**Hand-over after the customer visit: machine-tending cart**

The customer runs a hall of lathes and mills and can't staff the night shift. They want a driverless cart that brings trays of workpieces to the machines and loads them itself. It has a flat load deck, a cabinet for its electrics, and a six-axis collaborative arm with a camera at the wrist. With the sister plants, we expect 60 a year.

**Deck.** It carries 100 kg on trays of 600 x 600 mm, at most 400 mm above the floor, since trays are also lifted on by hand.

**Arm.** It handles 12 kg at 1,150 mm from its turning axis, at machines on either side of the cart, with the tool flange 900 to 1,100 mm above the floor. Their grippers fit ISO 9409-1-50-4-M6. Coolant drips on the arm inside the machines; the hall itself is dry.

**Aisles and floor.** The cart is at most 760 mm wide and 1,100 mm long, everything included. It weighs at most 260 kg empty, because part of the hall has a raised floor. It drives at 1 m/s, climbs a 5 % ramp fully loaded, and keeps its grip over dips and humps of 8 mm in the level floor.

**Power.** It runs six hours at a mean draw of 500 W. The site's docks charge 51.2 V batteries through two contacts 70 mm apart, 143 mm above the floor. Nothing on board may exceed 60 V.

**People.** They walk in the same aisles. The cart must see them all round and stop in time, to ISO 3691-4, and must also notice table edges and forks that overhang the aisle ahead.

**Cost.** We need a build cost under €45,000 each, and no more than €20,000 for tooling in all.

## Design

**Trays in front, arm behind**

The flange has to work 900 to 1,100 mm above the floor, so the arm's shoulder belongs at about 1 m and needs a tall base. In the middle of the cart that base would be best for balance. But even at the full 1,100 mm length, a 200 mm foot there leaves 450 mm on each side, too short for a 600 mm tray. The arm therefore goes to the rear, and its base becomes the cabinet. The roof is at 851 mm and the shoulder axis at 1,016 mm. The deck in front is a 6 mm aluminium plate with a rubber mat. The covers measure 950 x 680 mm.

**Keeping the nose down**

The arm's axis stands 390 mm behind the middle. The rear casters can turn their wheels to 235 mm, so the arm stands outside its own support. With 12 kg at a full reach of 1,300 mm to the rear, the load pulls with 118 N x 1.455 m = 171 N m. Unfolding the arm to the rear adds an estimated 185 N m. The cart, estimated at 237 kg and centred 7 mm ahead of mid-length, resists with 2,321 N x 0.242 m = 562 N m. About 205 N m is left.

Weight in the nose earns this margin. A 20 mm front wall (16 kg) and a 40 mm bumper bar (15 kg) give about 190 N m between them; without them only about 15 N m would be left, and the wheel springs would lift the nose. A frame of aluminium profile would need the same weight as dead ballast. So the frame is welded from S235 plate and 40 x 40 x 4 mm tube, whose wall gives an M4 thread one diameter. The battery lies forward under the deck, and the cabinet skin is 2 mm aluminium.

If an arm brake closes at once, two acetal skids under the tail catch the cart. They hang 14 mm above the floor. Reversing onto a 5 % ramp, the floor rises 11 mm at their outer edge, which leaves 3 mm.

**Wheels that follow the floor, casters that don't**

Two driven wheels at mid-length let the cart turn on the spot. With wheels and casters all rigid, the foot of the ramp would leave the driven wheels about 6.5 mm in the air. Sprung casters would cure that, but the body would then lean whenever the arm moved. So four casters are bolted rigidly to the plate, and each driven wheel trails on a swing arm with 10 mm of travel each way.

The spring has 4 mm wire and 13 active coils, 6.7 N/mm. Compressed from 130 to 90 mm it gives 268 N; with the drive's own weight, each wheel presses on the floor with about 330 N. With the loaded arm stretched to the rear, these 660 N x 0.235 m = 155 N m take most of the 205 N m that hold the front casters down. If the nose still lifts, the springs reach their stops and the full margin returns. Climbing loaded takes about 349 kg x 9.81 x 0.07 = 240 N, including 2 % rolling resistance. The motors give 2 x 23 N m / 0.08 m = 575 N, and the tyres grip with 330 N at a friction of 0.5, or 330 N / 1.25 = 264 N in reverse, where half the drive force lifts the trailing wheels. At 3,000 rpm, a 20:1 gearbox and 160 mm wheels give 1.26 m/s.

**Six joints in three sizes**

Near full stretch an arm loses freedom to turn the tool, so links of 636 and 532 mm and a wrist step of 132 mm give 1,300 mm. Each joint has a frameless motor, a strain-wave reducer with a crossed-roller bearing, and a spring-applied brake.

- J2 holds 153 N m of load and an estimated 135 N m of links at full stretch. That is just over its rated 280 N m and under its 400 N m peak. At 1,150 mm it is about 255 N m. The brake holds 4 N m x 120 = 480 N m.
- J1 carries no gravity torque on a level floor, but its bearing sees about 300 N m of tilt against 580 N m. It is the same size as J2.
- J3 needs about 120 N m against 135 N m.
- J4 needs 22 N m for a load at the flange, 189 mm from its axis, and J5 16 N m; both are rated 36 N m. J6, alike, holds 12 kg up to 300 mm off its axis.

**Shapes that need no expensive tools**

The tooling budget rules out die-casting dies for five arm shapes and moulds for the caps. The joint housings, elbow and upper arm are sand-cast in A356 round one core each, with cast walls of 4 mm and more and stock left where reducers and sockets are machined. The straight forearm is turned from 6061 tube. Caps and camera shells are printed in PA12. The cart's covers are laser-cut and bent sheet.

Links meet in one kind of seam: a spigot in a socket, a clocking pin, and a ring of countersunk screws under a sprung band. A rubber ring closes each seam against coolant. The caps and the camera's shell have no such ring, and coolant would creep under their edges and through the 1.5 mm gap beside the camera's neck. So they are bedded in oil-resistant, neutral-curing silicone at every edge and screw, and the gap is filled with it. A bead also closes the neck's foot on the tool end, where the camera's cable passes. The sprung bands are bedded in it too, because the pin's slot and the screw holes under them lie outside the rubber ring. A cap, band or camera that has been opened needs a fresh bead.

**Eyes and energy**

One scanner on the roof would be blind behind the arm and too high for legs. Two safety scanners stand at opposite corners in a slot round the body, each seeing 270°. Braking lightens the trailing wheels: loaded, the tyres hold about 0.95 m/s² on the level, but only about 0.46 m/s² down the ramp. That counts on 2 % rolling resistance; under about 1.4 % they would slide at 0.4 m/s². It must be measured before release, and gentler braking with a longer scanner field set if it is lower. The safety controller therefore holds the cart to 1 m/s everywhere, and the wheels brake at 0.4 m/s². That takes 1² / (2 x 0.4) = 1.25 m and 2.5 s, so the controller closes their brakes after 3 s at the latest. The scanners' field reaches 2 m ahead, which leaves 0.75 m for the response time and the scanner's error. Two depth cameras in the nose look for overhanging edges.

The battery, controllers, scanners, motors, reducers, brakes and casters are bought. The 51.2 V, 75 Ah pack holds 3,840 Wh and weighs an estimated 37.5 kg. One of 60 Ah would run 6.1 h when new, but only 5.96 h after a loss of 3 %. The pack is 285 mm high, and its flat webbing handles end 5 mm under the deck. Charging ends at 56.8 V, and a regulator absorbs braking energy from 58 V. Two copper plates at the tail meet the dock.

**Cables through the joints**

Outside, cables would snag in machines and collect coolant. They run through hollow joints, with a 15 mm bore as far as J3 and 10 mm in the wrist. Power and bus go from one drive board to the next; the camera's cable runs straight through. One lead leaves the foot for a plug on the cabinet's shoulder.

**Building and opening it**

The frame is welded first; the arm's pads are faced and the threads cut afterwards. Casters, drives, battery and chassis electrics follow, then the cabinet skin, lowered from above. The arm is built joint by joint and set on its foot; its caps go on last. Cabinet electrics, door and covers finish the cart.

The rear door opens 180° on the controllers. With the side rails and four screws off and the stop button unplugged, the deck lifts away from the battery. A battery change therefore means clearing the deck.

**Check against the brief**

- Size: met, 974 x 688 mm of 1,100 x 760 mm, over the door handle, keypad and screw heads, with the arm folded as drawn.
- Deck: height met at 355 mm of at most 400 mm; a 600 x 600 mm tray fits the 668 x 726 mm mat. The 100 kg load is to be tested.
- Mass: not certain yet. My own aim was 200 kg; the pieces add up to about 237 kg of the 260 kg allowed, but partly from estimates, so the bought pieces' weights must be confirmed. Weight must not be trimmed from the nose.
- Arm: 12 kg at 1,150 mm to both sides isn't shown yet, with the load's centre at the flange and the flange 900 to 1,100 mm up. J2's 255 N m is only 9 % under its rated 280 N m and includes estimated links; they must be weighed, and J2's mean torque over a work cycle worked out. Stability is to be tested. To the rear, the controller keeps tool and elbow within 500 mm of J1 and under 1 m/s; a sudden brake stop may still slew the cart by an estimated 3°. That stays open: the slew has to be worked out for work at the sides too, and the arm slowed if it endangers anyone beside the cart.
- Flange: met, with four M6 threads on a 50 mm circle and a 63 mm spigot.
- Coolant: to be tested, with the caps, the sprung bands and the camera's shell and neck sealed in silicone.
- Speed: met, at the safety controller's limit of 1 m/s; the drives could reach 1.26 m/s. Ramp: met forwards by calculation, at a friction of 0.5. In reverse only 24 N of grip and 3 mm under the skids are left, so that is to be tested.
- Dips and humps: 8 mm is met, with about 275 N left on each wheel before drive and brake forces. Braking then needs 349 kg x 0.4 m/s² = 140 N, and the tyres hold 2 x 275 N x 0.5 / 1.25 = 220 N. Four rigid casters rock on an uneven floor, so the wrist camera must find the workpiece afresh at each stop.
- Six hours: 7.7 h from a new pack, and 3,840 Wh x 0.8 / 500 W = 6.1 h from one that has lost a fifth; to be tested.
- Dock contacts: met, 70 mm apart and 143 mm above the floor. 60 V: met while charging, at 56.8 V; braking peaks, which the regulator takes from 58 V, are to be tested.
- People and overhanging edges: missed. The scanners look out above 212 mm, over the 200 mm cylinder that stands for a person lying down in ISO 3691-4. Their slot must come down until the beams pass below 200 mm; the depth cameras, which reach up to about 206 mm, must be turned or moved out of the beams' way, and the slot's clearance over the driven wheels has to be worked out. This holds up the release and isn't in the model yet. After it, scanners, braking and depth cameras are to be tested and certified.
- Cost: not costed. Quotes for 60 a year must be held against the €45,000 each and the €20,000 for tooling before release. Sand castings, printed shells, bent sheet and three shared joint sizes serve it.

design.py (build123d, millimetres) builds the pieces and their assembly, and ends with product, the parts list, where each made piece names the folder of its shop programs. Its other words: bodies: what moves as one, the first standing still; joins: how the copies of a body hold; joints: a tree, each at 0 in the pose drawn; stops: copies that meet at the end of a range; couples: gears, screws, belts and cables; rolls: how it runs on the floor; springs: their two ends; cables: drawn only; order: each copy with the way it comes from, and how far; show: about six seconds of the product at work; along: threaded on before the wire is fixed; carries: the load of its use; yearly: how many are made in a year; spec: the ratings, loads, sizes and flows of such a product; drives: what moves each axis; tools: tool points with their payload; unit: two parts of one bought reducer or screw. Part 1 of 4:

FILE: design.py
"""Mobile manipulator: a two-wheel-drive transport base with a load deck and a cabinet, and a six-axis collaborative arm with a wrist camera."""
import math
from collections import defaultdict
from dataclasses import dataclass, replace
from functools import cache

from build123d import *


YEARLY = 60

# ---- Body of the vehicle. The front is -y.
HALF_W, HALF_L, CORNER = 340, 475, 65
SHEET, BEND_R, JOINT_GAP = 2, 2, 0.5
EDGE_BREAK = 0.3  # on the cut edges of covers and plates, before they are coated
SKIRT_Z, LEDGE_Z, BAND_Z, KNEE_Z, DECK_Z = 57, 212, 276, 298, 347
CORE_X, CORE_Y, SKIRT_Y = 260, 356, 360
FASCIA_INSET, FASCIA_FLANGE = 50, 26
DECK_T, MAT_T, DECK_EDGE, DECK_INSET = 6, 1.5, 4, 1.5
CABINET_Y, ROOF_Z, SHOULDER = 308, 851, 63
NOTCH_Y, NOTCH_H, NOTCH_RUN = (188, 326), 17, 12
VENT_Y, VENT_Z, VENT_ROWS, VENT_SLOT, VENT_PITCH = 108, 81, 11, (26, 3), (40, 7.6)
SKIRT_SCREW_Y, COVER_SCREW_Z, SLOT_SCREW_Z, RAIL_SCREW = 328, (69, 196), 222, (250, 317)
RECESS_X, RECESS_Z = 123, 113
RECESS_TOP, RECESS_FOOT = (57, 38), 66  # half width and depth of the back wall at the top; half width of the mouth at the foot
LINER_X, LINER_Y, LINER_Z, LINER_RAKE = 319, (-310, 326), 266, 45
LIGHT_L = 520
SCANNER_AT, SCANNER_Z = (297, 393), 203
PENDANT, PENDANT_Z = (70, 22, 140), 712
STOP_Z, PANEL_HOLE = 325, 22.3  # IEC 60947-5-1 panel hole

# ---- Frame and running gear
# The arm stands behind the rear casters, so the nose is of thick steel and the cabinet of aluminium: 12 kg at full reach to the rear takes nearly two thirds of the restoring moment.
PLATE_Z, PLATE_T, PLATE_L = 100, 8, 455
PLATE_WINDOWS = ((-115, 285, 140, 80), (125, 275, 120, 44), (0, 380, 80, 80))  # x, y, width, length
TUBE, TUBE_WALL, TUBE_R = 40, 4, 6  # the wall takes one diameter of an M4 thread
POST_X, POST_Y, BACK_POST_Y = CORE_X - TUBE / 2, CORE_Y - TUBE / 2, HALF_L - SHEET - TUBE / 2
PLATE_TOP, BEAM_Z, FLOOR_TOP = PLATE_Z + PLATE_T, DECK_Z - TUBE, BAND_Z + SHEET
BUMPER, BUMPER_Y, WALL_T, WALL_HOLE, WALL_HOLE_AT, STOP_HOLE_AT = (490, 100, 40), -421, 20, 20, (185, 175), (195, 281)
ARM_PLATE_W, ARM_PLATE_T, PAD_T, PAD_X, PAD_Y, PAD_CORNER = 148, 15, 2.5, (52, 75), 73, 9  # the foot stands on two faced pads, clear of the hood
ARM_PLATE_Z, ARM_Z = ROOF_Z - SHEET - ARM_PLATE_T, ROOF_Z - SHEET + PAD_T
CROSS_BEAM_Y = (-50, 212)
TAB, STUB, COVER_HOLE = (20, 8), 20, 5.2  # covers have 0.6 of play a side on their M4 screws
BRACKET, BRACKET_Y, BRACKET_NUT = (30, 24, 32), 200, 18
WELL, WELL_Y, TRAY_Z, TRAY_T, TRAY_LIP = (340, 228), -216, 42, 3, 26
BATTERY, BATTERY_HANDLE = (326, 220, 285), (110, 120, 12, 10)  # x, length, height, bar; the webbing handles lie flat under the deck
BACKPLATE_Z, BACKPLATE_T = (352, 822), 5
DOOR, DOOR_Z, DOOR_OPENING, DOOR_SWING = (446, 500), 585, (430, 460), 180
HINGE_AT, HINGE, HINGE_HOLES, HINGE_FLOOR, HINGE_PITCH = (224, HALF_L + 10), (48, 40, 10), (32, 24), 4, 300  # the axis; width, height and the knuckle's diameter; the floor of the counterbores
LATCH_X, LATCH_HOLE, LATCH_L, LATCH_CAM, LATCH_TURN = -190, (22.5, 20.3), 36, (45, 19, 4), 90  # the usual cut-out of a quarter-turn latch, with two flats; the cam's reach, width and thickness
HANDLE, HANDLE_PITCH = (120, 14, 22), 96
FAN, FAN_PITCH, FAN_AT = 120, 105, (110, 440)
CHARGE_Z, CHARGE_BLOCK, CHARGE_PLATE, CHARGE_X = 143, (140, 36, 62), (50, 40, 4), 35
WHEEL_R, TYRE_T, WHEEL_X, WHEEL_W, WHEEL_WEB = 80, 12, 264, 36, (10, 18)
GEAR_RATIO, WHEEL_BOLT_R, GEARBOX_BOLT_R, GEARBOX_PILOT, COVER_SCREW_R = 20, 18, 39, 64, 60
# The body stands on four rigid casters. Each drive wheel trails on a swing arm and follows a 10 mm dip or hump; its spring holds it on the floor with 330 N, whatever the arm and the load do.
ARM_X, ARM_T, ARM_TOP, PIVOT_Y, PIVOT_Z, PIVOT_D, SWING, BRIDGE = 234, 12, 65, -130, 65, 16, 4.5, 26
SPRING_D, SPRING_WIRE, SPRING_COILS, SPRING_FREE = 35, 4, 13, 130  # 6.7 N/mm
SEAT_H, SEAT_D, SEAT_SPIGOT, SEAT_COUNTERBORE, SEAT_GRIP = 36, 26, 10, 8, 24
SPRING_Z = (WHEEL_R + ARM_TOP + SEAT_H, BEAM_Z - SEAT_H)
SKID_AT, SKID_D, SKID_Z, SKID_COUNTERBORE, SKID_GRIP = (220, 435), 40, 14, 15, 52  # the anti-tip skids clear the foot of a 5 % ramp, forward and in reverse
STRAP_W, STRAP_T, STRAP_TAB, STRAP_TAIL = 20, 3, (12, 16), 20  # the antistatic strap's end trails on the floor
BUSH_D, BUSH_FLANGE, BLOCK, BLOCK_BOLT = 20, (26, 2), (20, 76, 52), 28
STOP_PIN, STOP_PIN_D, STOP_THREAD, STOP_T = (85, 62), 9, 12, 10
CASTER_PLATE = (106, 84)
CASTER_AT, CASTER_BOLTS, CASTER_R, CASTER_W, CASTER_TRACK, CASTER_TRAIL = (259, 258), (86, 64), 36, 22, 74, 23

# ---- Arm
ARM_Y, SHOULDER_H, UPPER_ARM, FOREARM, WRIST_STEP, TOOL_STEP = 390, 165, 636, 532, 132, 135
POSE = (1, -71.3, 35.7, -125.6, -90, 180)  # each link about its joint; J3 is counted from the fully folded elbow
ELBOW_LIMIT = 165
BAND_T, SINK, CREASE, CAP_WALL, CAP_DRAFT = 0.8, 0.2, 1.2, 2.5, 5
SEAL_STRETCH, SEAL_SQUEEZE, BAND_GRIP = 0.02, 0.12, 0.1  # a seal ring's bore under its collar and its width over its gap; a band's radius under its rebate
FOOT_DOWEL, FOOT_DOWEL_X, SEAM_PIN, SEAM_PIN_OUT, PANEL_BUSH = (8, 24), 69, (5, 8), 2, (6.5, 4.5)
FOOT_FLANGE, FOOT_LOBE, FOOT_BOLT_R, FOOT_COUNTERBORE, FOOT_BORE, FOOT_BLEND, GLAND_Z = (86, 14), (100, 40), 90, (17, 6.5), 62, 4, 29
WAIST = ((0, 73), (35, 70.5), (92, 63), (152, 57), (240, 53.5), (335, 54), (400, 57.5))  # along the upper arm, radius
GLAND_THREAD, GLAND_SPOT, FITTING_THREAD, FITTING_SPOT = (20, 1.5), 28, (12, 1), 16
FOREARM_R, FOREARM_WAIST, ELBOW_REACH = 38.5, (50, 110), 76  # the plain part begins and ends so far from the seams
TOOL_SPIGOT, TOOL_RECESS, TOOL_PCD, TOOL_DOWEL, TOOL_ROOM = (63, 6.5), (31.5, 6.2), 50, 6, (33, 46)  # ISO 9409-1-50-4-M6
TOOL_FLAT, BUTTON_AT, PORT_AT, PORT_Z = 39, 58, -110, -33
CAMERA_X, CAMERA, CAMERA_R, CAMERA_SEAM, CAMERA_H, CAMERA_BROW, NECK_W, NECK_T, SHELF_T, LENS_HOLE = 73, (56, 63), 17, -60, (52, 52), 14, 30, 9, 4, 22
COWL_W, COWL_Z, COWL_R, COWL_GAP = 42, (-52, -13), 7, 2  # the head's shoulder round its neck, and its gap to the tool end


@dataclass(frozen=True)
class Seam:
    """Where two links meet: a spigot in a socket, a pin that clocks it, a ring of countersunk screws under a bright band, and a rubber ring."""
    name: str
    r: float
    socket: float
    bore: float
    band: float
    gap: float
    screw: tuple  # thread, length, count


@dataclass(frozen=True)
class Wiring:
    """The leads of a drive board, in the board's frame. A flat plug's place is its back, when it is pushed home.."""
    power: tuple  # diameter of a core, pitch, height over the board
    lane: float  # of the power cores in the tube, toward their terminals
    terminals: tuple  # for the lugs of the cores that pass the tube: radius, pitch
    branch_plug: tuple  # it points to +x
    motor: tuple  # diameter of a core, pitch, height over the board
    motor_plug: tuple  # it points to -x
    bus_x: tuple  # upright plugs, for the tube's and the branch's side
    brake_plug: tuple
    encoder_plug: tuple


@dataclass(frozen=True)
class Joint:
    """One size of arm joint. Heights count from the housing's mouth toward its cap."""
    name: str
    seam: Seam
    axis: float  # height of the branch
    face: float  # from the barrel's axis to the branch's end
    crown: float  # from the branch's axis to the cap's top
    crown_r: float
    rim: tuple  # the cap's lower edge: depth under the top, slant
    belt: tuple  # the upper edge of the cap's belt
    crease: tuple  # the step round the barrel: drop under the branch's axis at the side and at the back
    cap_screws: tuple
    wall: float
    seat: tuple  # reducer flange: radius, from, to
    bolts: tuple  # reducer to housing: thread, length, count, radius
    case: tuple  # reducer body: radius, top
    output: tuple  # output ring: radius, height
    output_bolts: tuple
    flexspline: tuple  # radius, width of the teeth
    motor: tuple  # stator: radius, bore radius, length
    motor_bolts: tuple
    bearing: tuple  # bore, outside, width, inner ring's outside
    shaft_seal: tuple  # on the rotor shaft: bore, outside, width
    hub_seal: tuple  # on the wave generator's hub
    shaft_bore: float
    tube: tuple  # encoder tube: outside, bore
    tube_bearing: tuple
    brake: tuple  # radius, height, screw circle radius, screw length
    board: tuple  # radius, screw circle radius, standoff length, radius of the cable hole
    lead: tuple  # the motor leads' hole: radius of its place, diameter
    wiring: Wiring
    ratio: int

    top = property(lambda j: j.axis + j.crown)
    room = property(lambda j: j.seam.r - j.wall)
    ring_top = property(lambda j: j.seat[1] + j.bolts[1] + 1)
    bearing_z = property(lambda j: j.case[1] + j.shaft_seal[2] - 1)
    shield_top = property(lambda j: j.bearing_z + j.bearing[2])
    stator_z = property(lambda j: j.shield_top + 3)
    back_z = property(lambda j: j.stator_z + j.motor[2] + 2)
    motor_top = property(lambda j: j.back_z + j.bearing[2] + 2)
    brake_top = property(lambda j: j.motor_top + j.brake[1])
    motor_ring_z = property(lambda j: j.brake_top + 0.3)
    output_ring_z = property(lambda j: j.motor_ring_z + RING_T + RING_GAP)
    tube_bearing_z = property(lambda j: j.output_ring_z + RING_T + RING_GAP)
    tube_top = property(lambda j: j.tube_bearing_z + j.tube_bearing[2] + 0.7)
    carrier_top = property(lambda j: j.brake_top + 11.5)
    rings_r = property(lambda j: (j.brake[0] - 8, j.tube_bearing[0] / 2 + 5))  # of the motor's and the output's encoder ring
    board_z = property(lambda j: j.motor_top + j.board[2])
    hub_r = property(lambda j: j.bearing[0] / 2 - 0.5)
    flat = property(lambda j: j.hub_r - 0.6)  # on both ends of the rotor shaft


LARGE_SEAM = Seam("Large", 73, 67.5, 60, 11, 6, (4, 12, 12))
MEDIUM_SEAM = Seam("Medium", 59, 54, 48, 9, 5, (3, 10, 10))
SMALL_SEAM = Seam("Small", 42.5, 37, 32, 8, 4, (3, 10, 8))
FOREARM_SEAM = Seam("Forearm", 40.5, 36, 32, 8, 7, (3, 8, 12))
WRIST_SEAM = replace(SMALL_SEAM, name="Wrist", gap=FOREARM_SEAM.gap)

RING_T, RING_GAP, SET_SCREW, LEAD_BUSH, FLANGE_PILOT, SPLINES = 4, 0.5, (2.5, 4), (8, 6, 8.5), 3, (12, 2, 1)  # splines: count, width, depth
ARM_WIRING = Wiring(power=(3.8, 7.2, 4.2), lane=2.1, terminals=(32, 13), branch_plug=(22, 24), motor=(2.4, 3.5, 2.6), motor_plug=(-34.5, -26), bus_x=(21, 31), brake_plug=(-35, -9), encoder_plug=(-23, -7))
WRIST_WIRING = Wiring(power=(2.4, 5, 2.6), lane=-1.2, terminals=(22, 10.6), branch_plug=(17, 15.5), motor=(1.6, 2.5, 2.2), motor_plug=(-24.5, -17), bus_x=(13, 20.5), brake_plug=(-24.5, -7.5), encoder_plug=(-15, -7.5))

LARGE = Joint("Large", LARGE_SEAM, axis=79, face=102, crown=92, crown_r=68, rim=(36, 18), belt=(20, 12), crease=(0, 61), cap_screws=(50, 144), wall=4.5,
              seat=(67, 6, 16), bolts=(5, 20, 12, 62), case=(56, 48), output=(52, 20), output_bolts=(6, 16, 12, 33), flexspline=(41, 14),
              motor=(47, 31, 38), motor_bolts=(4, 70, 4, 51.5), bearing=(25, 37, 7, 28.8), shaft_seal=(25, 32, 4), hub_seal=(28, 35, 4), shaft_bore=20,
              tube=(18, 15), tube_bearing=(17, 23, 4, 19.4), brake=(33, 18, 29, 30), board=(46, 41.5, 35, 12.5), lead=(31, 8), wiring=ARM_WIRING, ratio=120)
MEDIUM = Joint("Medium", MEDIUM_SEAM, axis=68, face=80, crown=75, crown_r=54, rim=(29, 19), belt=(17, 13), crease=(16, 30), cap_screws=(50, 130), wall=4,
               seat=(54.5, 5, 14), bolts=(4, 20, 12, 50), case=(45.5, 40), output=(41, 17), output_bolts=(5, 14, 12, 26), flexspline=(32, 11),
               motor=(38, 24, 30), motor_bolts=(3, 60, 4, 41.5), bearing=(25, 37, 7, 28.8), shaft_seal=(25, 32, 4), hub_seal=(28, 35, 4), shaft_bore=20,
               tube=(18, 15), tube_bearing=(17, 23, 4, 19.4), brake=(33, 15, 29, 30), board=(46, 41.5, 30, 12.5), lead=(31, 8), wiring=ARM_WIRING, ratio=100)
SMALL = Joint("Small", SMALL_SEAM, axis=65, face=63, crown=54, crown_r=39.5, rim=(30, 26), belt=(18, 19), crease=(24, 44), cap_screws=(50, 120), wall=4,
              seat=(38.5, 4, 11), bolts=(3, 14, 12, 35), case=(31, 30), output=(25, 13), output_bolts=(4, 12, 8, 18.5), flexspline=(22, 8),
              motor=(25, 16, 22), motor_bolts=(3, 45, 4, 28), bearing=(17, 26, 5, 19.9), shaft_seal=(17, 23, 3), hub_seal=(20, 26, 4), shaft_bore=13.5,
              tube=(12.5, 10.1), tube_bearing=(12, 18, 4, 14.4), brake=(22.5, 12, 19, 25), board=(31.5, 27.5, 30, 7.5), lead=(20, 5), wiring=WRIST_WIRING, ratio=100)
FOOT_H = SHOULDER_H - LARGE.axis - LARGE_SEAM.gap
UPPER_TUBE, FORE_TUBE = UPPER_ARM - LARGE.face - MEDIUM.face, FOREARM - ELBOW_REACH - SMALL.face
ELBOW_FACE = WRIST_STEP - MEDIUM.axis - MEDIUM_SEAM.gap
TOOL_L = TOOL_STEP - SMALL.axis - SMALL_SEAM.gap
# The elbow's outside, section by section from J3 to the forearm: outer point (x, z), half width
ELBOW_ROWS = ((-59, 50, 59), (-56, 24, 57), (-45, -4, 53), (-25, -28, 48), (3, -39, 44), (35, -41, 41.5), (68, -40.5, 40.5))
BOARD_T, BOARD_FLAT, LEAD_ANGLES = 1.6, 6, (211, 191, 198)  # leads of the motor, the brake and the encoders
TERMINAL_ANGLE, TERMINAL, TERMINAL_HOLES = 148, (7, 5), (4.3, 3.2)  # width, and the lug's height over the board; under the M4 screw of plus and the M3 screw of minus, so the lugs can't be swapped
MOTOR_PEGS = (10, 5, 1.7)  # of the wrist's Nano-Fit motor socket: from the plug's back, apart, diameter
POWER_BOARD, POWER_BOARD_AT = (170, 96), (125, 412)
FIT, SLIP, PRESS, GLUE, BOND = 0.02, 0.06, 0.01, 0.03, 0.015  # on the radius: a located fit, a seam's slip fit, a press fit, a bonded seat, one that must run true

PITCH = {2.5: 0.45, 3: 0.5, 4: 0.7, 5: 0.8, 6: 1, 8: 1.25, 10: 1.5, 12: 1.75}
CLEARANCE = {2.5: 2.9, 3: 3.4, 4: 4.5, 5: 5.5, 6: 6.6, 8: 9, 10: 11}  # ISO 273, medium
CAP_HEAD = {2.5: (4.5, 2), 3: (5.5, 2.5), 4: (7, 3), 5: (8.5, 4), 6: (10, 5), 8: (13, 6), 10: (16, 8)}  # ISO 4762: head, key
X, Y, Z = Vector(1, 0, 0), Vector(0, 1, 0), Vector(0, 0, 1)
UP = (Align.CENTER, Align.CENTER, Align.MIN)
SIDES = (1, -1)


# ---- Features that many pieces have

def sin(degrees):
    return math.sin(math.radians(degrees))


def cos(degrees):
    return math.cos(math.radians(degrees))


def tan(degrees):
    return math.tan(math.radians(degrees))


def facing(point, way):
    """A place on a face, with its z pointing out of it."""
    return Plane(Vector(point), z_dir=Vector(way)).location


def circle_of(r, count, z, way=Z, start=None):
    """Places on a bolt circle, the first half a step off x."""
    start = 180 / count if start is None else start
    return [facing((r * cos(a), r * sin(a), z), way) for a in (start + 360 * k / count for k in range(count))]


def lifted(places, by):
    return [at * Pos(0, 0, by) for at in places]


def spun(*outline):
    """The solid that an outline of (radius, height) or (radius, height, chamfer) gives about z."""
    corners, points = [Vector(p[0], 0, p[1]) for p in outline], []
    for k, p in enumerate(outline):
        ways = (corners[k - 1] - corners[k], corners[(k + 1) % len(corners)] - corners[k])
        points += [corners[k] + way.normalized() * p[2] for way in ways] if len(p) > 2 else [corners[k]]
    return Solid.revolve(Face(Wire.make_polygon(points)), 360, Axis.Z)


def turned(*outline, at=(Location(),), mode=Mode.ADD):
    with Locations(*at):
        add(spun(*outline), mode=mode)


def sleeve(r0, r1, z0, z1, **how):
    turned((r0, z0), (r1, z0), (r1, z1), (r0, z1), **how)


def block(xs, ys, zs, mode=Mode.ADD):
    with Locations((sum(xs) / 2, sum(ys) / 2, sum(zs) / 2)):
        Box(abs(xs[1] - xs[0]), abs(ys[1] - ys[0]), abs(zs[1] - zs[0]), mode=mode)


def drilled(places, d, depth, above=0.0):
    sleeve(0, d / 2, -depth, above, at=places, mode=Mode.SUBTRACT)


def tapped(places, d, depth):
    """Blind threads, drilled three pitches deeper."""
    core, floor = (d - PITCH[d]) / 2, -depth - 3 * PITCH[d]
    turned((0, 0), (d / 2, 0), (d / 2, -depth), (core, -depth), (core, floor), (0, floor - core * tan(20)), at=places, mode=Mode.SUBTRACT)


def countersunk(places, d, depth):
    """For ISO 10642 heads, which lie a little under the face."""
    mouth, r = 1.12 * d + SINK, CLEARANCE[d] / 2
    turned((0, 0), (mouth, 0), (r, r - mouth), (r, -depth), (0, -depth), at=places, mode=Mode.SUBTRACT)


def outline(points, plane=Plane.XY, radius=0.0):
    with BuildSketch(plane) as sketch:
        area = sum(a[0] * b[1] - a[1] * b[0] for a, b in zip(points, [*points[1:], points[0]]))
        Polygon(*(points if area > 0 else points[::-1]), align=None)
        if radius:
            fillet(sketch.vertices(), radius)
    return sketch.sketch


def both_sides(points):
    """An outline from its half at +x."""
    return [*points, *((-x, y) for x, y in points[::-1])]


def folded(points, plane, t=SHEET, r=BEND_R):
    """The section of a bent sheet: one face runs through the points, the metal lies to their left."""
    line = [Vector(*p) for p in points]
    ways = [(b - a).normalized() for a, b in zip(line, line[1:])]
    lefts = [Z.cross(w) for w in ways]
    inner = [p + (a + b) * (t / (1 + a.dot(b))) for p, a, b in zip(line, [lefts[0], *lefts], [*lefts, lefts[-1]])]
    with BuildSketch(plane) as sketch:
        add(outline([(p.X, p.Y) for p in [*line, *inner[::-1]]]))
        for k in range(1, len(line) - 1):
            radii = (r + t, r) if ways[k - 1].cross(ways[k]).Z > 0 else (r, r + t)
            for corner, radius in zip((line[k], inner[k]), radii):
                fillet(sketch.vertices().sort_by_distance(corner)[0], radius)
    return sketch.sketch


def across_y(y):
    """A sketch plane with x to the right and z up; it extrudes toward -y."""
    return Plane.XZ.offset(-y)


def across_x(x):
    """A sketch plane with y to the right and z up; it extrudes toward +x."""
    return Plane.YZ.offset(x)


# ---- Arm: seams

def seam_screws(s, z, r=None):
    r = s.r - BAND_T if r is None else r
    return [facing((r * cos(a), r * sin(a), z), (cos(a), sin(a), 0)) for a in (360 * (k + 0.5) / s.screw[2] for k in range(s.screw[2]))]


def pin_slot(s):
    """Width and depth of the slot that takes a seam's pin."""
    return SEAM_PIN[0] + 2 * FIT, s.band / 2 + SEAM_PIN[0] / 2 + 1


def socket(s, at):
    """The hollow half of a seam, in the face at that place; the pin's slot lies on its x."""
    turned((0, 1), (s.socket + 1.5, 1), (s.socket, -0.5), (s.socket, -s.band - 2), (0, -s.band - 2), at=[at], mode=Mode.SUBTRACT)
    sleeve(s.r - BAND_T, s.r + 3, -s.band, 1, at=[at], mode=Mode.SUBTRACT)
    countersunk([at * p for p in seam_screws(s, -s.band / 2)], s.screw[0], s.r - s.socket)
    with Locations(at * Pos((s.socket + s.r) / 2, 0, 0)):
        Box(s.r - s.socket + 2, pin_slot(s)[0], 2 * pin_slot(s)[1], mode=Mode.SUBTRACT)


def spigot(s, z, way=1):
    """The outline of a seam's other half, from its bore to its collar; the collar bears at z and the spigot points against way."""
    return [(s.bore, z - way * (s.band + 1)), (s.socket - SLIP, z - way * (s.band + 1), 0.5), (s.socket - SLIP, z), (s.r - 2, z)]


def spigot_holes(s, z, side=1):
    """The screws' threads, and the pin's hole on that side of x."""
    drilled(seam_screws(s, z, s.socket), s.screw[0], s.socket - s.bore + 0.5)
    drilled([facing((side * s.socket, 0, z), X * side)], SEAM_PIN[0], s.socket - s.bore + 0.5)


@cache
def make_screw_band(s):
    """A split ring of strip, rolled a little too small: it springs into the rebate, clings there and hides the seam's screws."""
    with BuildPart() as band:
        with BuildSketch(Plane.XZ):
            with Locations((s.r - BAND_T / 2 - BAND_GRIP, -s.band / 2)):
                Rectangle(BAND_T, s.band - 0.2)
        revolve(axis=Axis.Z, revolution_arc=359)
    return band.part


@cache
def make_seal_ring(s):
    """Drawn free. It is stretched onto its collar, and its ridge is squeezed flat, which keeps the other face on the housing that turns."""
    under = (s.r - 2) * SEAL_STRETCH
    with BuildPart() as ring:
        turned((s.r - 2 - under, 0, under), (s.r - 1.9, 0), (s.r - 1.4, -SEAL_SQUEEZE * s.gap), (s.r - 0.9, 0), (s.r + 0.3, 0, 0.4), (s.r + 0.3, s.gap, 0.4), (s.r - 2 - under, s.gap, under))
    return ring.part


# ---- Arm: housings and caps

def branch_end(j):
    return Plane((j.face, 0, j.axis), x_dir=Z, z_dir=X).location


def slanted(j, edge):
    """The plane of one of the cap's edges: it rises toward the branch."""
    return Plane((0, 0, j.top - edge[0]), x_dir=Y, z_dir=(-sin(edge[1]), 0, cos(edge[1])))


def cap_bosses(j):
    r = j.crown_r - 3
    return [Pos(r * cos(a), r * sin(a), round(j.top - j.rim[0] + (r * cos(a) - 5) * tan(j.rim[1]) - 1)) * Rot(0, 0, a) for b in j.cap_screws for a in (b, -b)]


def blend(j):
    """The branch, which flares from its round end into the barrel."""
    r, start, rows = j.seam.r, j.face - j.seam.band, [[] for _ in range(9)]
    for a in range(0, 360, 15):
        rise = min(j.axis - r - 1.5, 20) if sin(a) < 0 else 12
        z, turn = j.axis + (r + rise) * math.copysign(abs(sin(a)) ** 0.8, sin(a)), 82 * math.copysign(abs(cos(a)) ** 0.9, cos(a))
        out = Vector(cos(turn), sin(turn), 0)
        radius = r - 0.5 + CREASE * (1 + math.tanh((z - j.axis + j.crease[0]) / 12)) / 2
        first, last = Vector(start, r * cos(a), j.axis + r * sin(a)), out * radius + Z * z
        chord = last - first
        along = chord - out * chord.dot(out)
        lead, trail = first - X * (-0.6 * chord.X), last - along * 0.45
        for k, row in enumerate(rows):
            t = k / (len(rows) - 1)
            row.append(first * (1 - t) ** 3 + lead * (3 * t * (1 - t) ** 2) + trail * (3 * t * t * (1 - t)) + last * t ** 3)
    rows.append([Vector(-4, 0.8 * p.Y, p.Z) for p in rows[-1]])
    wires = [Wire([Edge.make_spline(row[18:] + row[:18], periodic=True, parameters=list(range(len(row) + 1)))]) for row in rows]
    skin = [*Shell.make_loft(wires[:-1]).faces(), *Shell.make_loft(wires[-2:], ruled=True).faces(), Face(wires[0]), Face(wires[-1])]
    return Solid(Shell(skin)).fix()


@cache
def housing_body(j):
    """The outside as cast: the barrel, a little thicker above the crease, and the branch."""
    r, (side, back) = j.seam.r, (j.axis - drop for drop in j.crease)
    with BuildPart() as body:
        with Locations(Rot(0, 0, 180)):
            Cylinder(r + CREASE, j.top + 12, align=UP)
        with BuildSketch(Plane.XZ):
            with BuildLine():
                Spline((-r - 3, back - 3), (-0.55 * r, side - 0.36 * (side - back)), (0.3 * r, side), tangents=((0.5 * r, 0.7 * (side - back)), (1, 0)))
                Polyline((0.3 * r, side), (r + 3, side), (r + 3, -1), (-r - 3, -1), (-r - 3, back - 3))
            make_face()
        extrude(amount=r + 3, both=True, mode=Mode.SUBTRACT)
        with Locations(Rot(0, 0, 180)):
            Cylinder(r, j.top, align=UP)
        add(blend(j))
        sleeve(0, r - BAND_T / 2, -j.seam.band - 0.5, 0, at=[branch_end(j)])
    return body.part


@cache
def housing_room(j):
    """The inside as cast, with stock in the reducer's seat and in the socket."""
    s = j.seam
    with BuildPart() as room:
        turned((0, -j.face), (j.room - 1.5, -j.face), (j.room - 1.5, -s.band - 9), (s.socket - 2, -s.band - 5), (s.socket - 2, 1), (0, 1), at=[branch_end(j)])
        sleeve(0, s.r - 1, -1, j.ring_top, mode=Mode.SUBTRACT)
        turned((0, -1), (j.seat[0] - 2, -1), (j.seat[0] - 2, j.seat[2] - 2), (j.case[0] - 1, j.seat[2] - 2), (j.case[0] - 1, j.ring_top + 0.01), (j.room, j.ring_top + 0.01), (j.room, j.top + 13), (0, j.top + 13))
        for at in cap_bosses(j):
            with BuildSketch(Plane(at).offset(2)):
                with Locations((4, 0)):
                    SlotCenterToCenter(8, 7.6)
            extrude(amount=-15, mode=Mode.SUBTRACT)
    return room.part


@cache
def make_housing(j):
    d, _, count, r = j.bolts
    with BuildPart() as housing:
        add(housing_body(j))
        split(bisect_by=slanted(j, j.rim), keep=Keep.BOTTOM)
        add(housing_room(j), mode=Mode.SUBTRACT)
        turned((0, -1), (j.seat[0] + 1.5, -1), (j.seat[0], 0.5), (j.seat[0], j.seat[2]), (j.case[0] + 1, j.seat[2]), (j.case[0] + 1, j.ring_top + 1), (0, j.ring_top + 1), mode=Mode.SUBTRACT)
        drilled(circle_of(r, count, j.seat[2], -Z), d, j.ring_top - j.seat[2] + 0.5)
        socket(j.seam, branch_end(j))
        drilled(cap_bosses(j), 10, 0, above=20)
        tapped(cap_bosses(j), 3, 7)
    return housing.part


@cache
def make_cap(j):
    r, low = j.seam.r + CREASE + 0.3, j.top - j.rim[0] - (j.seam.r + 6) * tan(j.rim[1])
    knee = j.top - (j.seam.r - 0.5 - j.crown_r) / tan(CAP_DRAFT)
    knee = max(knee, low + 1)
    wide = j.crown_r + (j.top - knee) * tan(CAP_DRAFT)
    with BuildPart() as cap:
        sleeve(0, r, low, j.top)
        split(bisect_by=slanted(j, j.belt), keep=Keep.BOTTOM)
        turned((0, low), (wide, low), (wide, knee), (j.crown_r, j.top), (0, j.top))
        fillet(cap.faces().sort_by(Axis.Z)[-1].edges(), 2)
        turned((0, low), (wide - CAP_WALL, low), (wide - CAP_WALL, knee), (j.crown_r - CAP_WALL + 0.2, j.top - CAP_WALL), (0, j.top - CAP_WALL), mode=Mode.SUBTRACT)
        split(bisect_by=slanted(j, j.rim), keep=Keep.TOP)
        notch = 8 + j.seam.r / 12
        for at in cap_bosses(j):  # a well for each screw, which opens to a notch at the top edge
            height = j.top - at.position.Z
            sleeve(0, 4.4, 0, height - notch, at=[at])
            with BuildSketch(Plane(at).offset(height - notch - 1)):
                Circle(4.4)
                Rectangle(10, 8.8, align=(Align.MAX, Align.CENTER), mode=Mode.INTERSECT)
                with Locations((0.7, 0)):
                    Rectangle(2, 8.8)
            extrude(amount=notch - 1)
            with BuildSketch(Plane(at).offset(height - notch)):
                with Locations((5, 0)):
                    SlotCenterToCenter(10, 6.4)
            extrude(amount=notch + 1, mode=Mode.SUBTRACT)
        drilled(lifted(cap_bosses(j), 4), 6.2, 0, above=j.top)
        drilled(cap_bosses(j), CLEARANCE[3], 0, above=4)
    return cap.part


# ---- Arm: foot, links and tool end

FOOT_BOLTS = circle_of(FOOT_BOLT_R, 4, FOOT_FLANGE[1] - FOOT_COUNTERBORE[1])
FOOT_DOWELS = [Pos(side * FOOT_DOWEL_X, 0, 0) for side in SIDES]
DOWEL_SEAT = (FOOT_DOWEL[0] + 2 * FIT, 8, 2)  # width, depth; the second seat is a slot so much longer
GLAND_AT = facing((-LARGE_SEAM.r - 1, 0, GLAND_Z), -X)
FOOT_OUTLINE = ((FOOT_BORE, 0, 0.5), (FOOT_LOBE[0], 0, 0.5), (FOOT_LOBE[0], FOOT_FLANGE[1]), (LARGE_SEAM.r + 4, FOOT_FLANGE[1]), (LARGE_SEAM.r, FOOT_H - LARGE_SEAM.band), (LARGE_SEAM.r, FOOT_H), (FOOT_BORE, FOOT_H))


@cache
def foot_plan():
    with BuildSketch() as plan:
        Circle(FOOT_LOBE[0] + 1)
        with BuildSketch(mode=Mode.INTERSECT):
            Circle(FOOT_FLANGE[0])
            for turn in (45, -45):
                Rectangle(3 * FOOT_LOBE[0], FOOT_LOBE[1], rotation=turn)
        fillet([v for v in plan.vertices() if abs(Vector(v).length - FOOT_FLANGE[0]) < 0.1 and min(abs(v.X), abs(v.Y)) > 1], 9)
    return plan.sketch


@cache
def make_foot():
    with BuildPart() as foot:
        turned(*FOOT_OUTLINE)
        fillet(foot.edges().filter_by(GeomType.CIRCLE).filter_by_position(Axis.Z, FOOT_FLANGE[1], FOOT_FLANGE[1]).sort_by(SortBy.RADIUS)[0], FOOT_BLEND)
        extrude(foot_plan(), FOOT_H, mode=Mode.INTERSECT)
        socket(LARGE_SEAM, Pos(0, 0, FOOT_H) * Rot(0, 0, 180))
        drilled(FOOT_BOLTS, CLEARANCE[10], FOOT_FLANGE[1])
        drilled(FOOT_BOLTS, FOOT_COUNTERBORE[0], 0, above=FOOT_COUNTERBORE[1])
        with BuildSketch():
            with Locations(FOOT_DOWELS[0]):
                Circle(DOWEL_SEAT[0] / 2)
            with Locations(FOOT_DOWELS[1]):
                SlotCenterToCenter(DOWEL_SEAT[2], DOWEL_SEAT[0])
        extrude(amount=DOWEL_SEAT[1], mode=Mode.SUBTRACT)
        drilled([GLAND_AT], GLAND_SPOT, 0, above=6)
        drilled([GLAND_AT], GLAND_THREAD[0], 14)
    return foot.part


ELBOW_ENDS = (Pos(0, 0, ELBOW_FACE), Plane((ELBOW_REACH, 0, 0), x_dir=Z, z_dir=X).location)


def elbow_loft(walls):
    sections = []
    for k, ((x, z, half), wall) in enumerate(zip(ELBOW_ROWS, walls)):
        turn = 90 * k / (len(ELBOW_ROWS) - 1)
        outer, inner = Vector(x, 0, z), Vector(ELBOW_ROWS[-1][0] - (ELBOW_ROWS[-1][0] - MEDIUM_SEAM.r) * cos(turn), 0, ELBOW_ROWS[0][1] - (ELBOW_ROWS[0][1] - FOREARM_SEAM.r) * sin(turn))
        across = (inner - outer).normalized()
        middle, long = (outer + inner) / 2, (inner - outer).length / 2 - wall
        sections.append(Wire([Edge.make_ellipse(long, half - wall, Plane(middle, x_dir=across, z_dir=across.cross(Y))).to_splines()]))
    return Solid.make_loft(sections)


@cache
def elbow_body():
    with BuildPart() as body:
        add(elbow_loft([0] * len(ELBOW_ROWS)))
        for s, at in zip((MEDIUM_SEAM, FOREARM_SEAM), ELBOW_ENDS):
            sleeve(0, s.r - BAND_T / 2, -s.band, 0, at=[at])
    return body.part


@cache
def elbow_room():
    with BuildPart() as room:
        add(elbow_loft((6, 5, 4.5, 4.5, 4.5, 5, 5.5)))
        for s, at in zip((MEDIUM_SEAM, FOREARM_SEAM), ELBOW_ENDS):
            sleeve(0, s.socket - 2, -s.band, 1, at=[at])
    return room.part


@cache
def make_elbow():
    with BuildPart() as elbow:
        add(elbow_body())
        add(elbow_room(), mode=Mode.SUBTRACT)
        for s, at in zip((MEDIUM_SEAM, FOREARM_SEAM), ELBOW_ENDS):
            socket(s, at)
    return elbow.part


UPPER_ENDS = (Rot(180, 0, 0), Pos(0, 0, UPPER_TUBE))


def waisted(wall):
    """The upper arm between its collars, as a solid bar."""
    low, high = LARGE_SEAM.gap, UPPER_TUBE - MEDIUM_SEAM.gap
    points = [(r - wall, low + z) for z, r in WAIST] + [(MEDIUM_SEAM.r - wall, high)]
    with BuildPart() as bar:
        with BuildSketch(Plane.XZ):
            with BuildLine():
                Spline(*points, tangents=((0, 1), (0, 1)))
                Polyline(points[-1], (0, high), (0, low), points[0])
            make_face()
        revolve(axis=Axis.Z)
    return bar.part


@cache
def upper_arm_room():
    with BuildPart() as room:
        add(waisted(4.5))
        block((-80, 80), (-80, 80), (0, 24), Mode.SUBTRACT)
        block((-80, 80), (-80, 80), (UPPER_TUBE - 20, UPPER_TUBE), Mode.SUBTRACT)
        turned((0, -16), (LARGE_SEAM.bore, -16), (LARGE_SEAM.bore, 7), (LARGE_SEAM.r - 5.5, 24), (0, 24))
        turned((0, UPPER_TUBE + 14), (MEDIUM_SEAM.bore, UPPER_TUBE + 14), (MEDIUM_SEAM.bore, UPPER_TUBE - 6), (MEDIUM_SEAM.r - 5.5, UPPER_TUBE - 20), (0, UPPER_TUBE - 20))
    return room.part


@cache
def make_upper_arm():
    with BuildPart() as arm:
        add(waisted(0))
        add(upper_arm_room(), mode=Mode.SUBTRACT)
        for s, z, way in ((LARGE_SEAM, 0, 1), (MEDIUM_SEAM, UPPER_TUBE, -1)):
            turned(*spigot(s, z, way), (s.r - 2, z + way * s.gap), (s.bore, z + way * s.gap))
            spigot_holes(s, z - way * s.band / 2)
    return arm.part


@cache
def make_forearm():
    a, b = FOREARM_SEAM, WRIST_SEAM
    with BuildPart() as arm:
        turned(*spigot(a, 0), (a.r - 2, a.gap), (a.r, a.gap), (FOREARM_R, FOREARM_WAIST[0]), (FOREARM_R, FORE_TUBE - FOREARM_WAIST[1]), (b.r, FORE_TUBE - b.gap), (b.r - 2, FORE_TUBE - b.gap), *spigot(b, FORE_TUBE, -1)[::-1])
        spigot_holes(a, -a.band / 2)
        spigot_holes(b, FORE_TUBE + b.band / 2, -1)
    return arm.part


BUTTON, PORT = (facing(((SMALL_SEAM.r - 1) * cos(a), (SMALL_SEAM.r - 1) * sin(a), PORT_Z), (cos(a), sin(a), 0)) for a in (BUTTON_AT, PORT_AT))
NECK_Z = (CAMERA_SEAM, CAMERA_SEAM + 39)
FLAT_TOP = NECK_Z[1] + 0.5
NECK_SCREWS = [facing((TOOL_FLAT, side * 9, CAMERA_SEAM + 11), X) for side in SIDES]
NECK_WAY = facing((TOOL_FLAT, 0, CAMERA_SEAM + 29), X)
TOOL_OUTLINE = ((0, -TOOL_ROOM[1]), (TOOL_ROOM[0], -TOOL_ROOM[1]), (TOOL_ROOM[0], 0), (SMALL_SEAM.r, 0), (SMALL_SEAM.r, TOOL_SPIGOT[1] - TOOL_L, 4), (TOOL_SPIGOT[0] / 2, TOOL_SPIGOT[1] - TOOL_L),
                (TOOL_SPIGOT[0] / 2, -TOOL_L, 1), (TOOL_RECESS[0] / 2, -TOOL_L, 1), (TOOL_RECESS[0] / 2, TOOL_RECESS[1] - TOOL_L), (0, TOOL_RECESS[1] - TOOL_L))


@cache
def make_tool_end():
    with BuildPart() as end:
        turned(*TOOL_OUTLINE)
        socket(SMALL_SEAM, Location())
        block((TOOL_FLAT, 50), (-30, 30), (-TOOL_L, FLAT_TOP), Mode.SUBTRACT)
        tapped(circle_of(TOOL_PCD / 2, 4, -TOOL_L, -Z), 6, 8)
        drilled([facing((TOOL_PCD / 2, 0, -TOOL_L), -Z)], TOOL_DOWEL, TOOL_RECESS[1])
        tapped(NECK_SCREWS, 4, 8)
        drilled([NECK_WAY], 9, 7)
        drilled([BUTTON, PORT], FITTING_SPOT, 0, above=2)
        drilled([BUTTON, PORT], FITTING_THREAD[0], 10)
    return end.part


# ---- Wrist camera, drawn in the tool end's frame

SHELL_SCREWS = [Pos(CAMERA_X + 4, side * 23.5, CAMERA_SEAM) for side in SIDES]
IMAGER_SCREWS = [facing((CAMERA_X + x, y, CAMERA_SEAM), -Z) for x, y in ((11, 11), (-11, -11))]
# The imager's plugs lie flat on its back: that of its cable in line with the bush, those of the ring light and the teach button beside it
IMAGER, IMAGER_PLUG, SIDE_PLUG = (29, 16), (8, 18), (8, 6, 4)  # width, length; diameter, length; length, width, height
IMAGER_BACK, PLUG_X = CAMERA_SEAM + SHELF_T + IMAGER[1], CAMERA_X - 12
LIGHT_PLUG, BUTTON_PLUG = Pos(CAMERA_X - 8, -10, IMAGER_BACK + 2) * Rot(0, 0, 90), Pos(CAMERA_X - 2, 10, IMAGER_BACK + 2)  # where their leads enter, along x
LIGHT_HOLE = facing((LIGHT_PLUG.position.X, -19.5, CAMERA_SEAM), -Z)  # in the shelf: the ring light's plug passes it, and a slit bush then guards the leads


def camera_bar(height, wall=0.0):
    """The camera's rounded section from the seam up or down, its far end rounded off; the head's top slopes to the front."""
    with BuildPart() as bar:
        with BuildSketch(Plane.XY.offset(CAMERA_SEAM)):
            with Locations((CAMERA_X, 0)):
                RectangleRounded(CAMERA[0] - 2 * wall, CAMERA[1] - 2 * wall, CAMERA_R - wall)
        extrude(amount=height + 12 if height > 0 else height + wall, taper=1)
        if height > 0:
            split(bisect_by=Plane((CAMERA_X, 0, CAMERA_SEAM + height - 3), x_dir=Y, z_dir=(sin(CAMERA_BROW), 0, cos(CAMERA_BROW))).offset(-wall), keep=Keep.BOTTOM)
        fillet(bar.faces().sort_by(Axis.Z)[-1 if height > 0 else 0].edges(), (10 if height > 0 else 3) - wall)
    return bar.part


@cache
def make_camera_head():
    h = CAMERA_H[0]
    with BuildPart() as head:
        extrude(outline(both_sides([(COWL_W / 2, z) for z in COWL_Z]), across_x(0), COWL_R), CAMERA_X - 10)
        sleeve(0, SMALL_SEAM.r + COWL_GAP, *COWL_Z, mode=Mode.SUBTRACT)
        add(camera_bar(h))
        add(camera_bar(h, 2), mode=Mode.SUBTRACT)
        block((TOOL_FLAT, CAMERA_X - 18), (-NECK_W / 2 - 1.5, NECK_W / 2 + 1.5), (CAMERA_SEAM, NECK_Z[1] + 0.3), Mode.SUBTRACT)  # silicone fills the gap round the neck, and a bead closes the neck's foot on the tool end
        for at in SHELL_SCREWS:
            block((at.position.X - 1, at.position.X + 1), (at.position.Y, math.copysign(CAMERA[1] / 2 - 2, at.position.Y)), (CAMERA_SEAM + SHELF_T, CAMERA_SEAM + 28))
        sleeve(0, 3.5, SHELF_T, 28, at=SHELL_SCREWS)
        sleeve(0, 1.15, SHELF_T, SHELF_T + 14, at=SHELL_SCREWS, mode=Mode.SUBTRACT)
    return head.part


@cache
def make_camera_hood():
    h = CAMERA_H[1]
    with BuildPart() as hood:
        add(camera_bar(-h))
        add(camera_bar(-h, 2), mode=Mode.SUBTRACT)
        sleeve(0, 4.2, 1 - h, 0, at=SHELL_SCREWS)
        sleeve(0, 3, -h, -4, at=SHELL_SCREWS, mode=Mode.SUBTRACT)
        drilled(SHELL_SCREWS, CLEARANCE[3], 4)
        drilled([facing((CAMERA_X, 0, CAMERA_SEAM - h), -Z)], 30, 2)
    return hood.part


def neck_plan():
    with BuildSketch() as plan:
        with Locations((CAMERA_X, 0)):
            RectangleRounded(CAMERA[0] - 6, CAMERA[1] - 6, CAMERA_R - 3)
        with Locations((TOOL_FLAT + 10, 0)):
            Rectangle(20, NECK_W)
        fillet([v for v in plan.vertices() if abs(abs(v.Y) - NECK_W / 2) < 0.01 and TOOL_FLAT + 1 < v.X < CAMERA_X - 15], 4.5)
    return plan.sketch


@cache
def make_camera_bracket():
    with BuildPart() as bracket:
        extrude(Pos(0, 0, CAMERA_SEAM) * neck_plan(), SHELF_T)
        block((TOOL_FLAT, TOOL_FLAT + NECK_T), (-NECK_W / 2, NECK_W / 2), NECK_Z)
        drilled(lifted([*NECK_SCREWS], NECK_T), CLEARANCE[4], NECK_T)
        drilled(lifted([NECK_WAY], NECK_T), 9, NECK_T)
        drilled([*IMAGER_SCREWS, *lifted(SHELL_SCREWS, SHELF_T)], CLEARANCE[3], SHELF_T)
        drilled([facing((CAMERA_X, 0, CAMERA_SEAM), -Z)], LENS_HOLE, SHELF_T)
        drilled([LIGHT_HOLE], LEAD_BUSH[0], SHELF_T)
    return bracket.part


@cache
def make_cable_bush(hole, bore, length):
    r = hole / 2 - GLUE
    with BuildPart() as bush:
        turned((bore / 2, 0), (r, 0, 0.3), (r, length), (hole / 2 + 1, length), (hole / 2 + 1, length + 1), (bore / 2, length + 1, 0.4))
    return bush.part


@cache
def make_imager():
    half, (d, length), way_z = IMAGER[0] / 2, IMAGER_PLUG, NECK_WAY.position.Z
    with BuildPart() as imager:
        block((CAMERA_X - half, CAMERA_X + half), (-half, half), (CAMERA_SEAM + SHELF_T, IMAGER_BACK))
        block((PLUG_X + length, CAMERA_X + half), (-5, 5), (IMAGER_BACK, way_z + 5))
        turned((0, 0), (d / 2, 0, 1.5), (d / 2, length), (0, length), at=[facing((PLUG_X, 0, way_z), X)])
        with Locations(LIGHT_PLUG, BUTTON_PLUG):
            Box(*SIDE_PLUG, align=(Align.MIN, Align.CENTER, Align.CENTER))
        turned((0, SHELF_T), (10.5, SHELF_T), (10.5, -38, 1), (8, -38), (8, -36), (0, -36), at=[Pos(CAMERA_X, 0, CAMERA_SEAM)])
        drilled(lifted(IMAGER_SCREWS, -SHELF_T), 3, 6)
    return imager.part


@cache
def make_ring_light():
    with BuildPart() as light:
        turned((0, 0), (14.9, 0), (14.9, 2), (17, 2), (17, 9), (11, 9), (11, 2), (0, 2))
    return light.part



def reducer_bolts(j):
    return circle_of(j.bolts[3], j.bolts[2], j.seat[1], -Z)


def output_bolts(j, z):
    return circle_of(j.output_bolts[3], j.output_bolts[2], z, -Z)


def motor_bolts(j, z):
    return circle_of(j.motor_bolts[3], j.motor_bolts[2], z)


def brake_screws(j, z):
    return circle_of(j.brake[2], 3, z, start=30)


def standoffs(j, z):
    return circle_of(j.board[1], 3, z)


def motor_leads(j, z):
    return circle_of(j.lead[0], 1, z, start=LEAD_ANGLES[0])


def encoder_way(j):
    """The hole in the carrier's wall, wide enough for the read head's plug."""
    return Rot(0, 0, LEAD_ANGLES[2]) * facing((j.brake[0] + 1.5, 0, j.brake_top + 5), X)


def set_screw_way(j):
    """Where the thread of the motor ring's set screw begins: in its rim, clear of the track on its face."""
    return facing((j.rings_r[0], 0, j.motor_ring_z + RING_T / 2), X)


def teeth_z(j):
    return j.case[1] - 2.5 - j.flexspline[1], j.case[1] - 2.5


def raceway(j, r):
    middle, half = (j.seat[1] + j.output[1]) / 2, (j.output[1] - j.seat[1]) / 2 - 2.5
    return (r, middle - half), (r + half, middle), (r, middle + half)


@cache
def make_reducer_case(j):
    """The circular spline with the outer ring of the crossed-roller bearing."""
    (rim, z0, z1), (r, top), (ring, high), spline, (low, up) = j.seat, j.case, j.output, j.flexspline[0], teeth_z(j)
    with BuildPart() as case:
        turned((ring + 0.05, z0), (rim - FIT, z0, 0.5), (rim - FIT, z1, 0.5), (r, z1), (r, top, 0.5), (spline + 2, top, 0.3), (spline + 2, up), (spline + 0.05, up), (spline + 0.05, low),
               (spline + 2, low), (spline + 2, high + 0.5), (ring + 0.05, high + 0.5), *raceway(j, ring + 0.05)[::-1])
        drilled(reducer_bolts(j), CLEARANCE[j.bolts[0]], z1 - z0)
        drilled(motor_bolts(j, top), j.motor_bolts[0], 11)
    return case.part


@cache
def make_flexspline(j):
    """The thin cup on the bearing's inner ring."""
    (ring, high), spline, up, pilot, neck = j.output, j.flexspline[0], teeth_z(j)[1], j.hub_seal[1] / 2, j.hub_seal[0] / 2 + 1
    with BuildPart() as cup:
        turned((pilot, 0, 0.5), (ring, 0, 0.5), *raceway(j, ring), (ring, high), (0.6 * spline, high), (0.6 * spline, high + 1), (spline, high + 1), (spline, up), (spline - 0.8, up), (spline - 0.8, high + 2),
               (neck, high + 2), (neck, high - 1), (pilot, high - 1))
        drilled(output_bolts(j, 0), j.output_bolts[0], 11)
    return cup.part


@cache
def make_wave_generator(j):
    """Its hub reaches down into the output ring, where a seal runs on it."""
    (low, up), r, hub, land, end = teeth_z(j), j.flexspline[0] - 0.85, j.hub_r + BOND, j.hub_seal[0] / 2, j.output[1] - 6
    with BuildPart() as cam:
        turned((j.shaft_bore / 2, end), (land, end, 0.8), (land, low + 3), (r - 6, low + 3), (r - 6, low), (r, low, 0.5), (r, up, 0.5), (hub, up, 0.4), (hub, low), (j.shaft_bore / 2, low))
        block((j.flat + GLUE, hub + 0.5), (-5, 5), (low, up))
    return cam.part


def rotor_z(j):
    return j.stator_z + 4, j.stator_z + j.motor[2] - 4


def shaft_flats(j):
    """From and to, along the shaft: the flats that drive the wave generator and the brake's hub."""
    return (teeth_z(j)[0], teeth_z(j)[1] + 0.4), (j.motor_top, j.motor_ring_z + RING_T)


def shaft_journals(j):
    """Diameter (k5), from and to. The shield's seal runs on the first."""
    return [(j.bearing[0] + PRESS, *ends) for ends in ((j.case[1] - 1, j.shield_top), (j.back_z, j.motor_top - 1.5))]


def shaft_outline(j, stock=0.0):
    journal, end = shaft_journals(j)[0][0] / 2 + stock, shaft_flats(j)[1][1]
    seat, collar = j.bearing[0] / 2 + 1.25, rotor_z(j)[0]
    return ((j.shaft_bore / 2, teeth_z(j)[0], 0.3), (j.hub_r, teeth_z(j)[0], 0.4), (j.hub_r, j.case[1] - 2), (journal, j.case[1] - 1), (journal, j.shield_top), (seat, j.shield_top), (seat, collar - 3), (seat + 1.5, collar - 3),
            (seat + 1.5, collar), (seat, collar), (seat, j.back_z, 0.3), (journal, j.back_z), (journal, j.motor_top - 1.5), (j.hub_r, j.motor_top - 0.5), (j.hub_r, end, 0.4), (j.shaft_bore / 2, end, 0.3))

@cache
def make_rotor_shaft(j):
    with BuildPart() as shaft:
        turned(*shaft_outline(j))
        for ends in shaft_flats(j):
            block((j.flat, j.hub_r + 1), (-8, 8), ends, Mode.SUBTRACT)
    return shaft.part


@cache
def make_rotor(j):
    with BuildPart() as rotor:
        sleeve(j.bearing[0] / 2 + 1.25 + GLUE, j.motor[1] - 0.5, *rotor_z(j))
    return rotor.part


@cache
def make_stator(j):
    (r, bore, length), z = j.motor, j.stator_z
    with BuildPart() as stator:  # the laminations, with the end windings above and below
        turned((bore, z + 4), (bore + 1, z + 4), (bore + 1, z, 1), (r - 2.5, z, 1), (r - 2.5, z + 4), (r - GLUE, z + 4), (r - GLUE, z + length - 4, 0.5), (r - 2.5, z + length - 4), (r - 2.5, z + length, 1),
               (bore + 1, z + length, 1), (bore + 1, z + length - 4), (bore, z + length - 4))
    return stator.part


@cache
def make_bearing_ring(sizes, outer):
    bore, outside, width, shoulder = sizes
    with BuildPart() as ring:
        sleeve(*((shoulder / 2 + 0.25, outside / 2) if outer else (bore / 2, shoulder / 2)), 0, width)
    return ring.part


@cache
def make_shaft_seal(sizes):
    """Drawn free, open toward -z: its lip is stretched onto the shaft."""
    lip, case, width = sizes[0] / 2 - 0.2, sizes[1] / 2 + 2 * PRESS, sizes[2]
    with BuildPart() as seal:
        turned((lip, 1), (lip + 0.6, 0.5), (lip + 1.2, 0.5), (lip + 1.2, width - 1.3), (case - 0.8, width - 1.3), (case - 0.8, 0), (case, 0, 0.3), (case, width, 0.3), (case - 0.8, width), (case - 0.8, width - 0.4), (lip + 0.6, width - 0.4))
    return seal.part


@cache
def make_shield(j):
    (r, low), high, seat, pilot, stator = j.case, j.shield_top, j.bearing[1] / 2 + BOND, j.flexspline[0] + 2 - FIT, j.motor[0] - FIT
    bore, seal = j.shaft_seal[0] / 2 + 1.5, j.shaft_seal[1] / 2
    with BuildPart() as shield:
        turned((bore, low - 2), (pilot, low - 2, 0.4), (pilot, low), (r, low, 0.5), (r, high, 0.5), (stator, high), (stator, high + 2, 0.4), (seat, high + 2, 0.5), (seat, j.bearing_z), (seal, j.bearing_z, 0.3), (seal, low - 1), (bore, low - 1))
        drilled(motor_bolts(j, high), CLEARANCE[j.motor_bolts[0]], high - low)
    return shield.part


@cache
def make_motor_case(j):
    r, bore, seat, pilot, low, high, back = j.case[0], j.motor[0], j.bearing[1] / 2 + BOND, j.bearing[1] / 2 - FIT, j.shield_top, j.motor_top, j.back_z
    with BuildPart() as case:  # the back bearing has 0.3 to find its place in before its bond sets; the pilot centres the brake
        turned((bore, low, 0.5), (r, low, 0.5), (r, high, 0.5), (pilot, high), (pilot, high + 1.5, 0.3), (seat - 2, high + 1.5, 0.3), (seat - 2, high - 1.7), (seat, high - 1.7), (seat, back, 0.5),
               (bore - 2, back), (bore - 2, back - 6), (bore, back - 6))
        drilled(motor_bolts(j, high), CLEARANCE[j.motor_bolts[0]], high - low)
        drilled(brake_screws(j, high), 3, high - back)
        drilled(motor_leads(j, high), j.lead[1], high - back)
        if j.board[1] < bore:
            drilled(standoffs(j, high), 3, high - back)
        else:
            tapped(standoffs(j, high), 3, 7)
    return case.part


@cache
def make_brake(j):
    """Friction plate, armature and coil."""
    r, pilot, low, high = j.brake[0], j.bearing[1] / 2, j.motor_top, j.brake_top
    with BuildPart() as brake:
        turned((pilot, low, 0.3), (r, low), (r, high, 0.3), (j.hub_r + 3, high), (j.hub_r + 3, low + 4.6), (r - 6.5, low + 4.6), (r - 6.5, low + 1.8), (pilot, low + 1.8))
        drilled(brake_screws(j, high), CLEARANCE[3], high - low)
        drilled(motor_leads(j, high) + circle_of(r, 1, high, start=LEAD_ANGLES[0]), j.lead[1] + 0.5, high - low)  # a notch for the motor's leads
    return brake.part


def brake_splines(j, play=0.0):
    count, width, depth = SPLINES
    with BuildSketch() as splines:
        Circle(j.hub_r + 2.5 + play)
        with PolarLocations(j.hub_r + 2.5, count):
            Rectangle(2 * (depth - play), width - 2 * play, mode=Mode.SUBTRACT)
    return splines.sketch


@cache
def make_brake_hub(j):
    """It stands on the end of the shaft's flat, and the motor's encoder ring shuts it in."""
    with BuildPart() as hub:
        extrude(Pos(0, 0, j.motor_top) * brake_splines(j), j.motor_ring_z - j.motor_top)
        sleeve(0, j.hub_r + FIT, j.motor_top, j.motor_ring_z, mode=Mode.SUBTRACT)
        block((j.flat + FIT, j.hub_r + 0.5), (-4, 4), (j.motor_top, j.motor_ring_z))
    return hub.part


@cache
def make_brake_disc(j):
    """It slides on the hub's splines, so the armature presses it on the friction plate and both faces hold."""
    with BuildPart() as disc:
        sleeve(0, j.brake[0] - 7, j.motor_top + 2, j.motor_top + 4.4)
        extrude(Pos(0, 0, j.motor_top) * brake_splines(j, FIT), 5, mode=Mode.SUBTRACT)
    return disc.part


@cache
def make_motor_ring(j):
    with BuildPart() as ring:
        sleeve(j.hub_r + PRESS / 2, j.rings_r[0], j.motor_ring_z, j.motor_ring_z + RING_T)
        drilled([set_screw_way(j)], SET_SCREW[0], j.rings_r[0] - j.hub_r + 0.5)
    return ring.part


@cache
def make_output_ring(j):
    """Its track fills its rim, so it has no screw: it is bonded to the tube, on the shoulder."""
    with BuildPart() as ring:
        sleeve(j.tube_bearing[0] / 2 - PRESS / 2 + BOND, j.rings_r[1], j.output_ring_z, j.output_ring_z + RING_T)
    return ring.part


@cache
def make_encoder_head(j):
    """It reads the motor's ring on its face and the output's ring on its rim."""
    with BuildPart() as head:
        sleeve(j.rings_r[1] + RING_GAP, j.rings_r[0] + RING_GAP - BOND, j.output_ring_z, j.tube_bearing_z)
    return head.part


@cache
def make_encoder_carrier(j):
    """Its skirt is centred on the brake. It holds the read head and the tube's bearing, and takes the heads of the brake's screws."""
    r, z, room, seat, lip = j.brake[0], j.brake_top, j.rings_r[0] + RING_GAP, j.tube_bearing[1] / 2 + BOND, j.tube_bearing_z + j.tube_bearing[2]
    with BuildPart() as carrier:
        turned((r + FIT, z - 2, 0.3), (r + 1.5, z - 2, 0.3), (r + 1.5, j.carrier_top, 0.5), (seat + 2.5, j.carrier_top), (seat + 2.5, j.tube_top, 0.5), (seat - 1, j.tube_top), (seat - 1, lip), (seat, lip),
               (seat, j.tube_bearing_z, 0.3), (room, j.tube_bearing_z), (room, z, 0.3), (r + FIT, z))
        drilled(brake_screws(j, z + 6), CLEARANCE[3], 6)
        drilled(brake_screws(j, z + 6), 6, 0, above=6)
        drilled([encoder_way(j)], LEAD_BUSH[0], r + 2.5 - room)
    return carrier.part


@cache
def make_output_flange(j):
    s, ring, pilot, bore = j.seam, j.output[0], j.hub_seal[1] / 2, j.tube_bearing[0] / 2 + BOND
    with BuildPart() as flange:
        turned((bore, FLANGE_PILOT), (pilot - FIT, FLANGE_PILOT, 0.5), (pilot - FIT, 0), (ring, 0), (ring, -0.5), (s.r - 2, -0.5, 0.3), *spigot(s, -s.gap)[::-1], (s.bore, -s.gap - 1), (bore, -s.gap - 1, 0.5))
        drilled(output_bolts(j, -s.gap - 1), CLEARANCE[j.output_bolts[0]], s.gap + 1)
        spigot_holes(s, -s.gap - s.band / 2)
    return flange.part


@cache
def make_encoder_tube(j):
    """One shoulder stands on the output flange, and the output's ring on the other. Both mouths are chamfered for the cables."""
    r, bore, end, low = j.tube[0] / 2, j.tube[1] / 2, j.tube_bearing[0] / 2 - PRESS / 2, -j.seam.gap - 1
    with BuildPart() as tube:
        turned((bore, low, 0.4), (end, low, 0.3), (end, FLANGE_PILOT), (r, FLANGE_PILOT), (r, j.output_ring_z), (end, j.output_ring_z), (end, j.tube_top, 0.3), (bore, j.tube_top, 0.4))
    return tube.part


@cache
def make_standoff(length, stud):
    with BuildPart() as standoff:
        with BuildSketch():
            RegularPolygon(2.5, 6, major_radius=False)
        extrude(amount=length)
        sleeve(0, 1.5, -stud, 0)
        drilled([Pos(0, 0, length)], 3, 6.5)
    return standoff.part


def terminal(j, k):
    """Where the terminal of plus (0) or minus (1) stands on the board."""
    r, pitch = j.wiring.terminals
    return Rot(0, 0, TERMINAL_ANGLE) * Pos(r, -SIDES[k] * pitch / 2, BOARD_T)


@cache
def make_drive_board(j):
    r, _, _, hole = j.board
    with BuildPart() as board:
        sleeve(hole, r, 0, BOARD_T)
        block((r - BOARD_FLAT, r), (-r, r), (0, BOARD_T), Mode.SUBTRACT)
        drilled(standoffs(j, BOARD_T), 3.2, BOARD_T)
        for k, d in enumerate(TERMINAL_HOLES):
            drilled([terminal(j, k)], d, BOARD_T)
        if j is SMALL:
            (x, y), (ahead, apart, d) = j.wiring.motor_plug, MOTOR_PEGS
            drilled([Pos(x + ahead, y + side * apart / 2, BOARD_T) for side in SIDES], d, BOARD_T)
    return board.part


# ---- Vehicle: covers and panels, all drawn in the vehicle's frame. The rear and the left are the front and the right turned about z.

TURNS = (Location(), Rot(0, 0, 180))
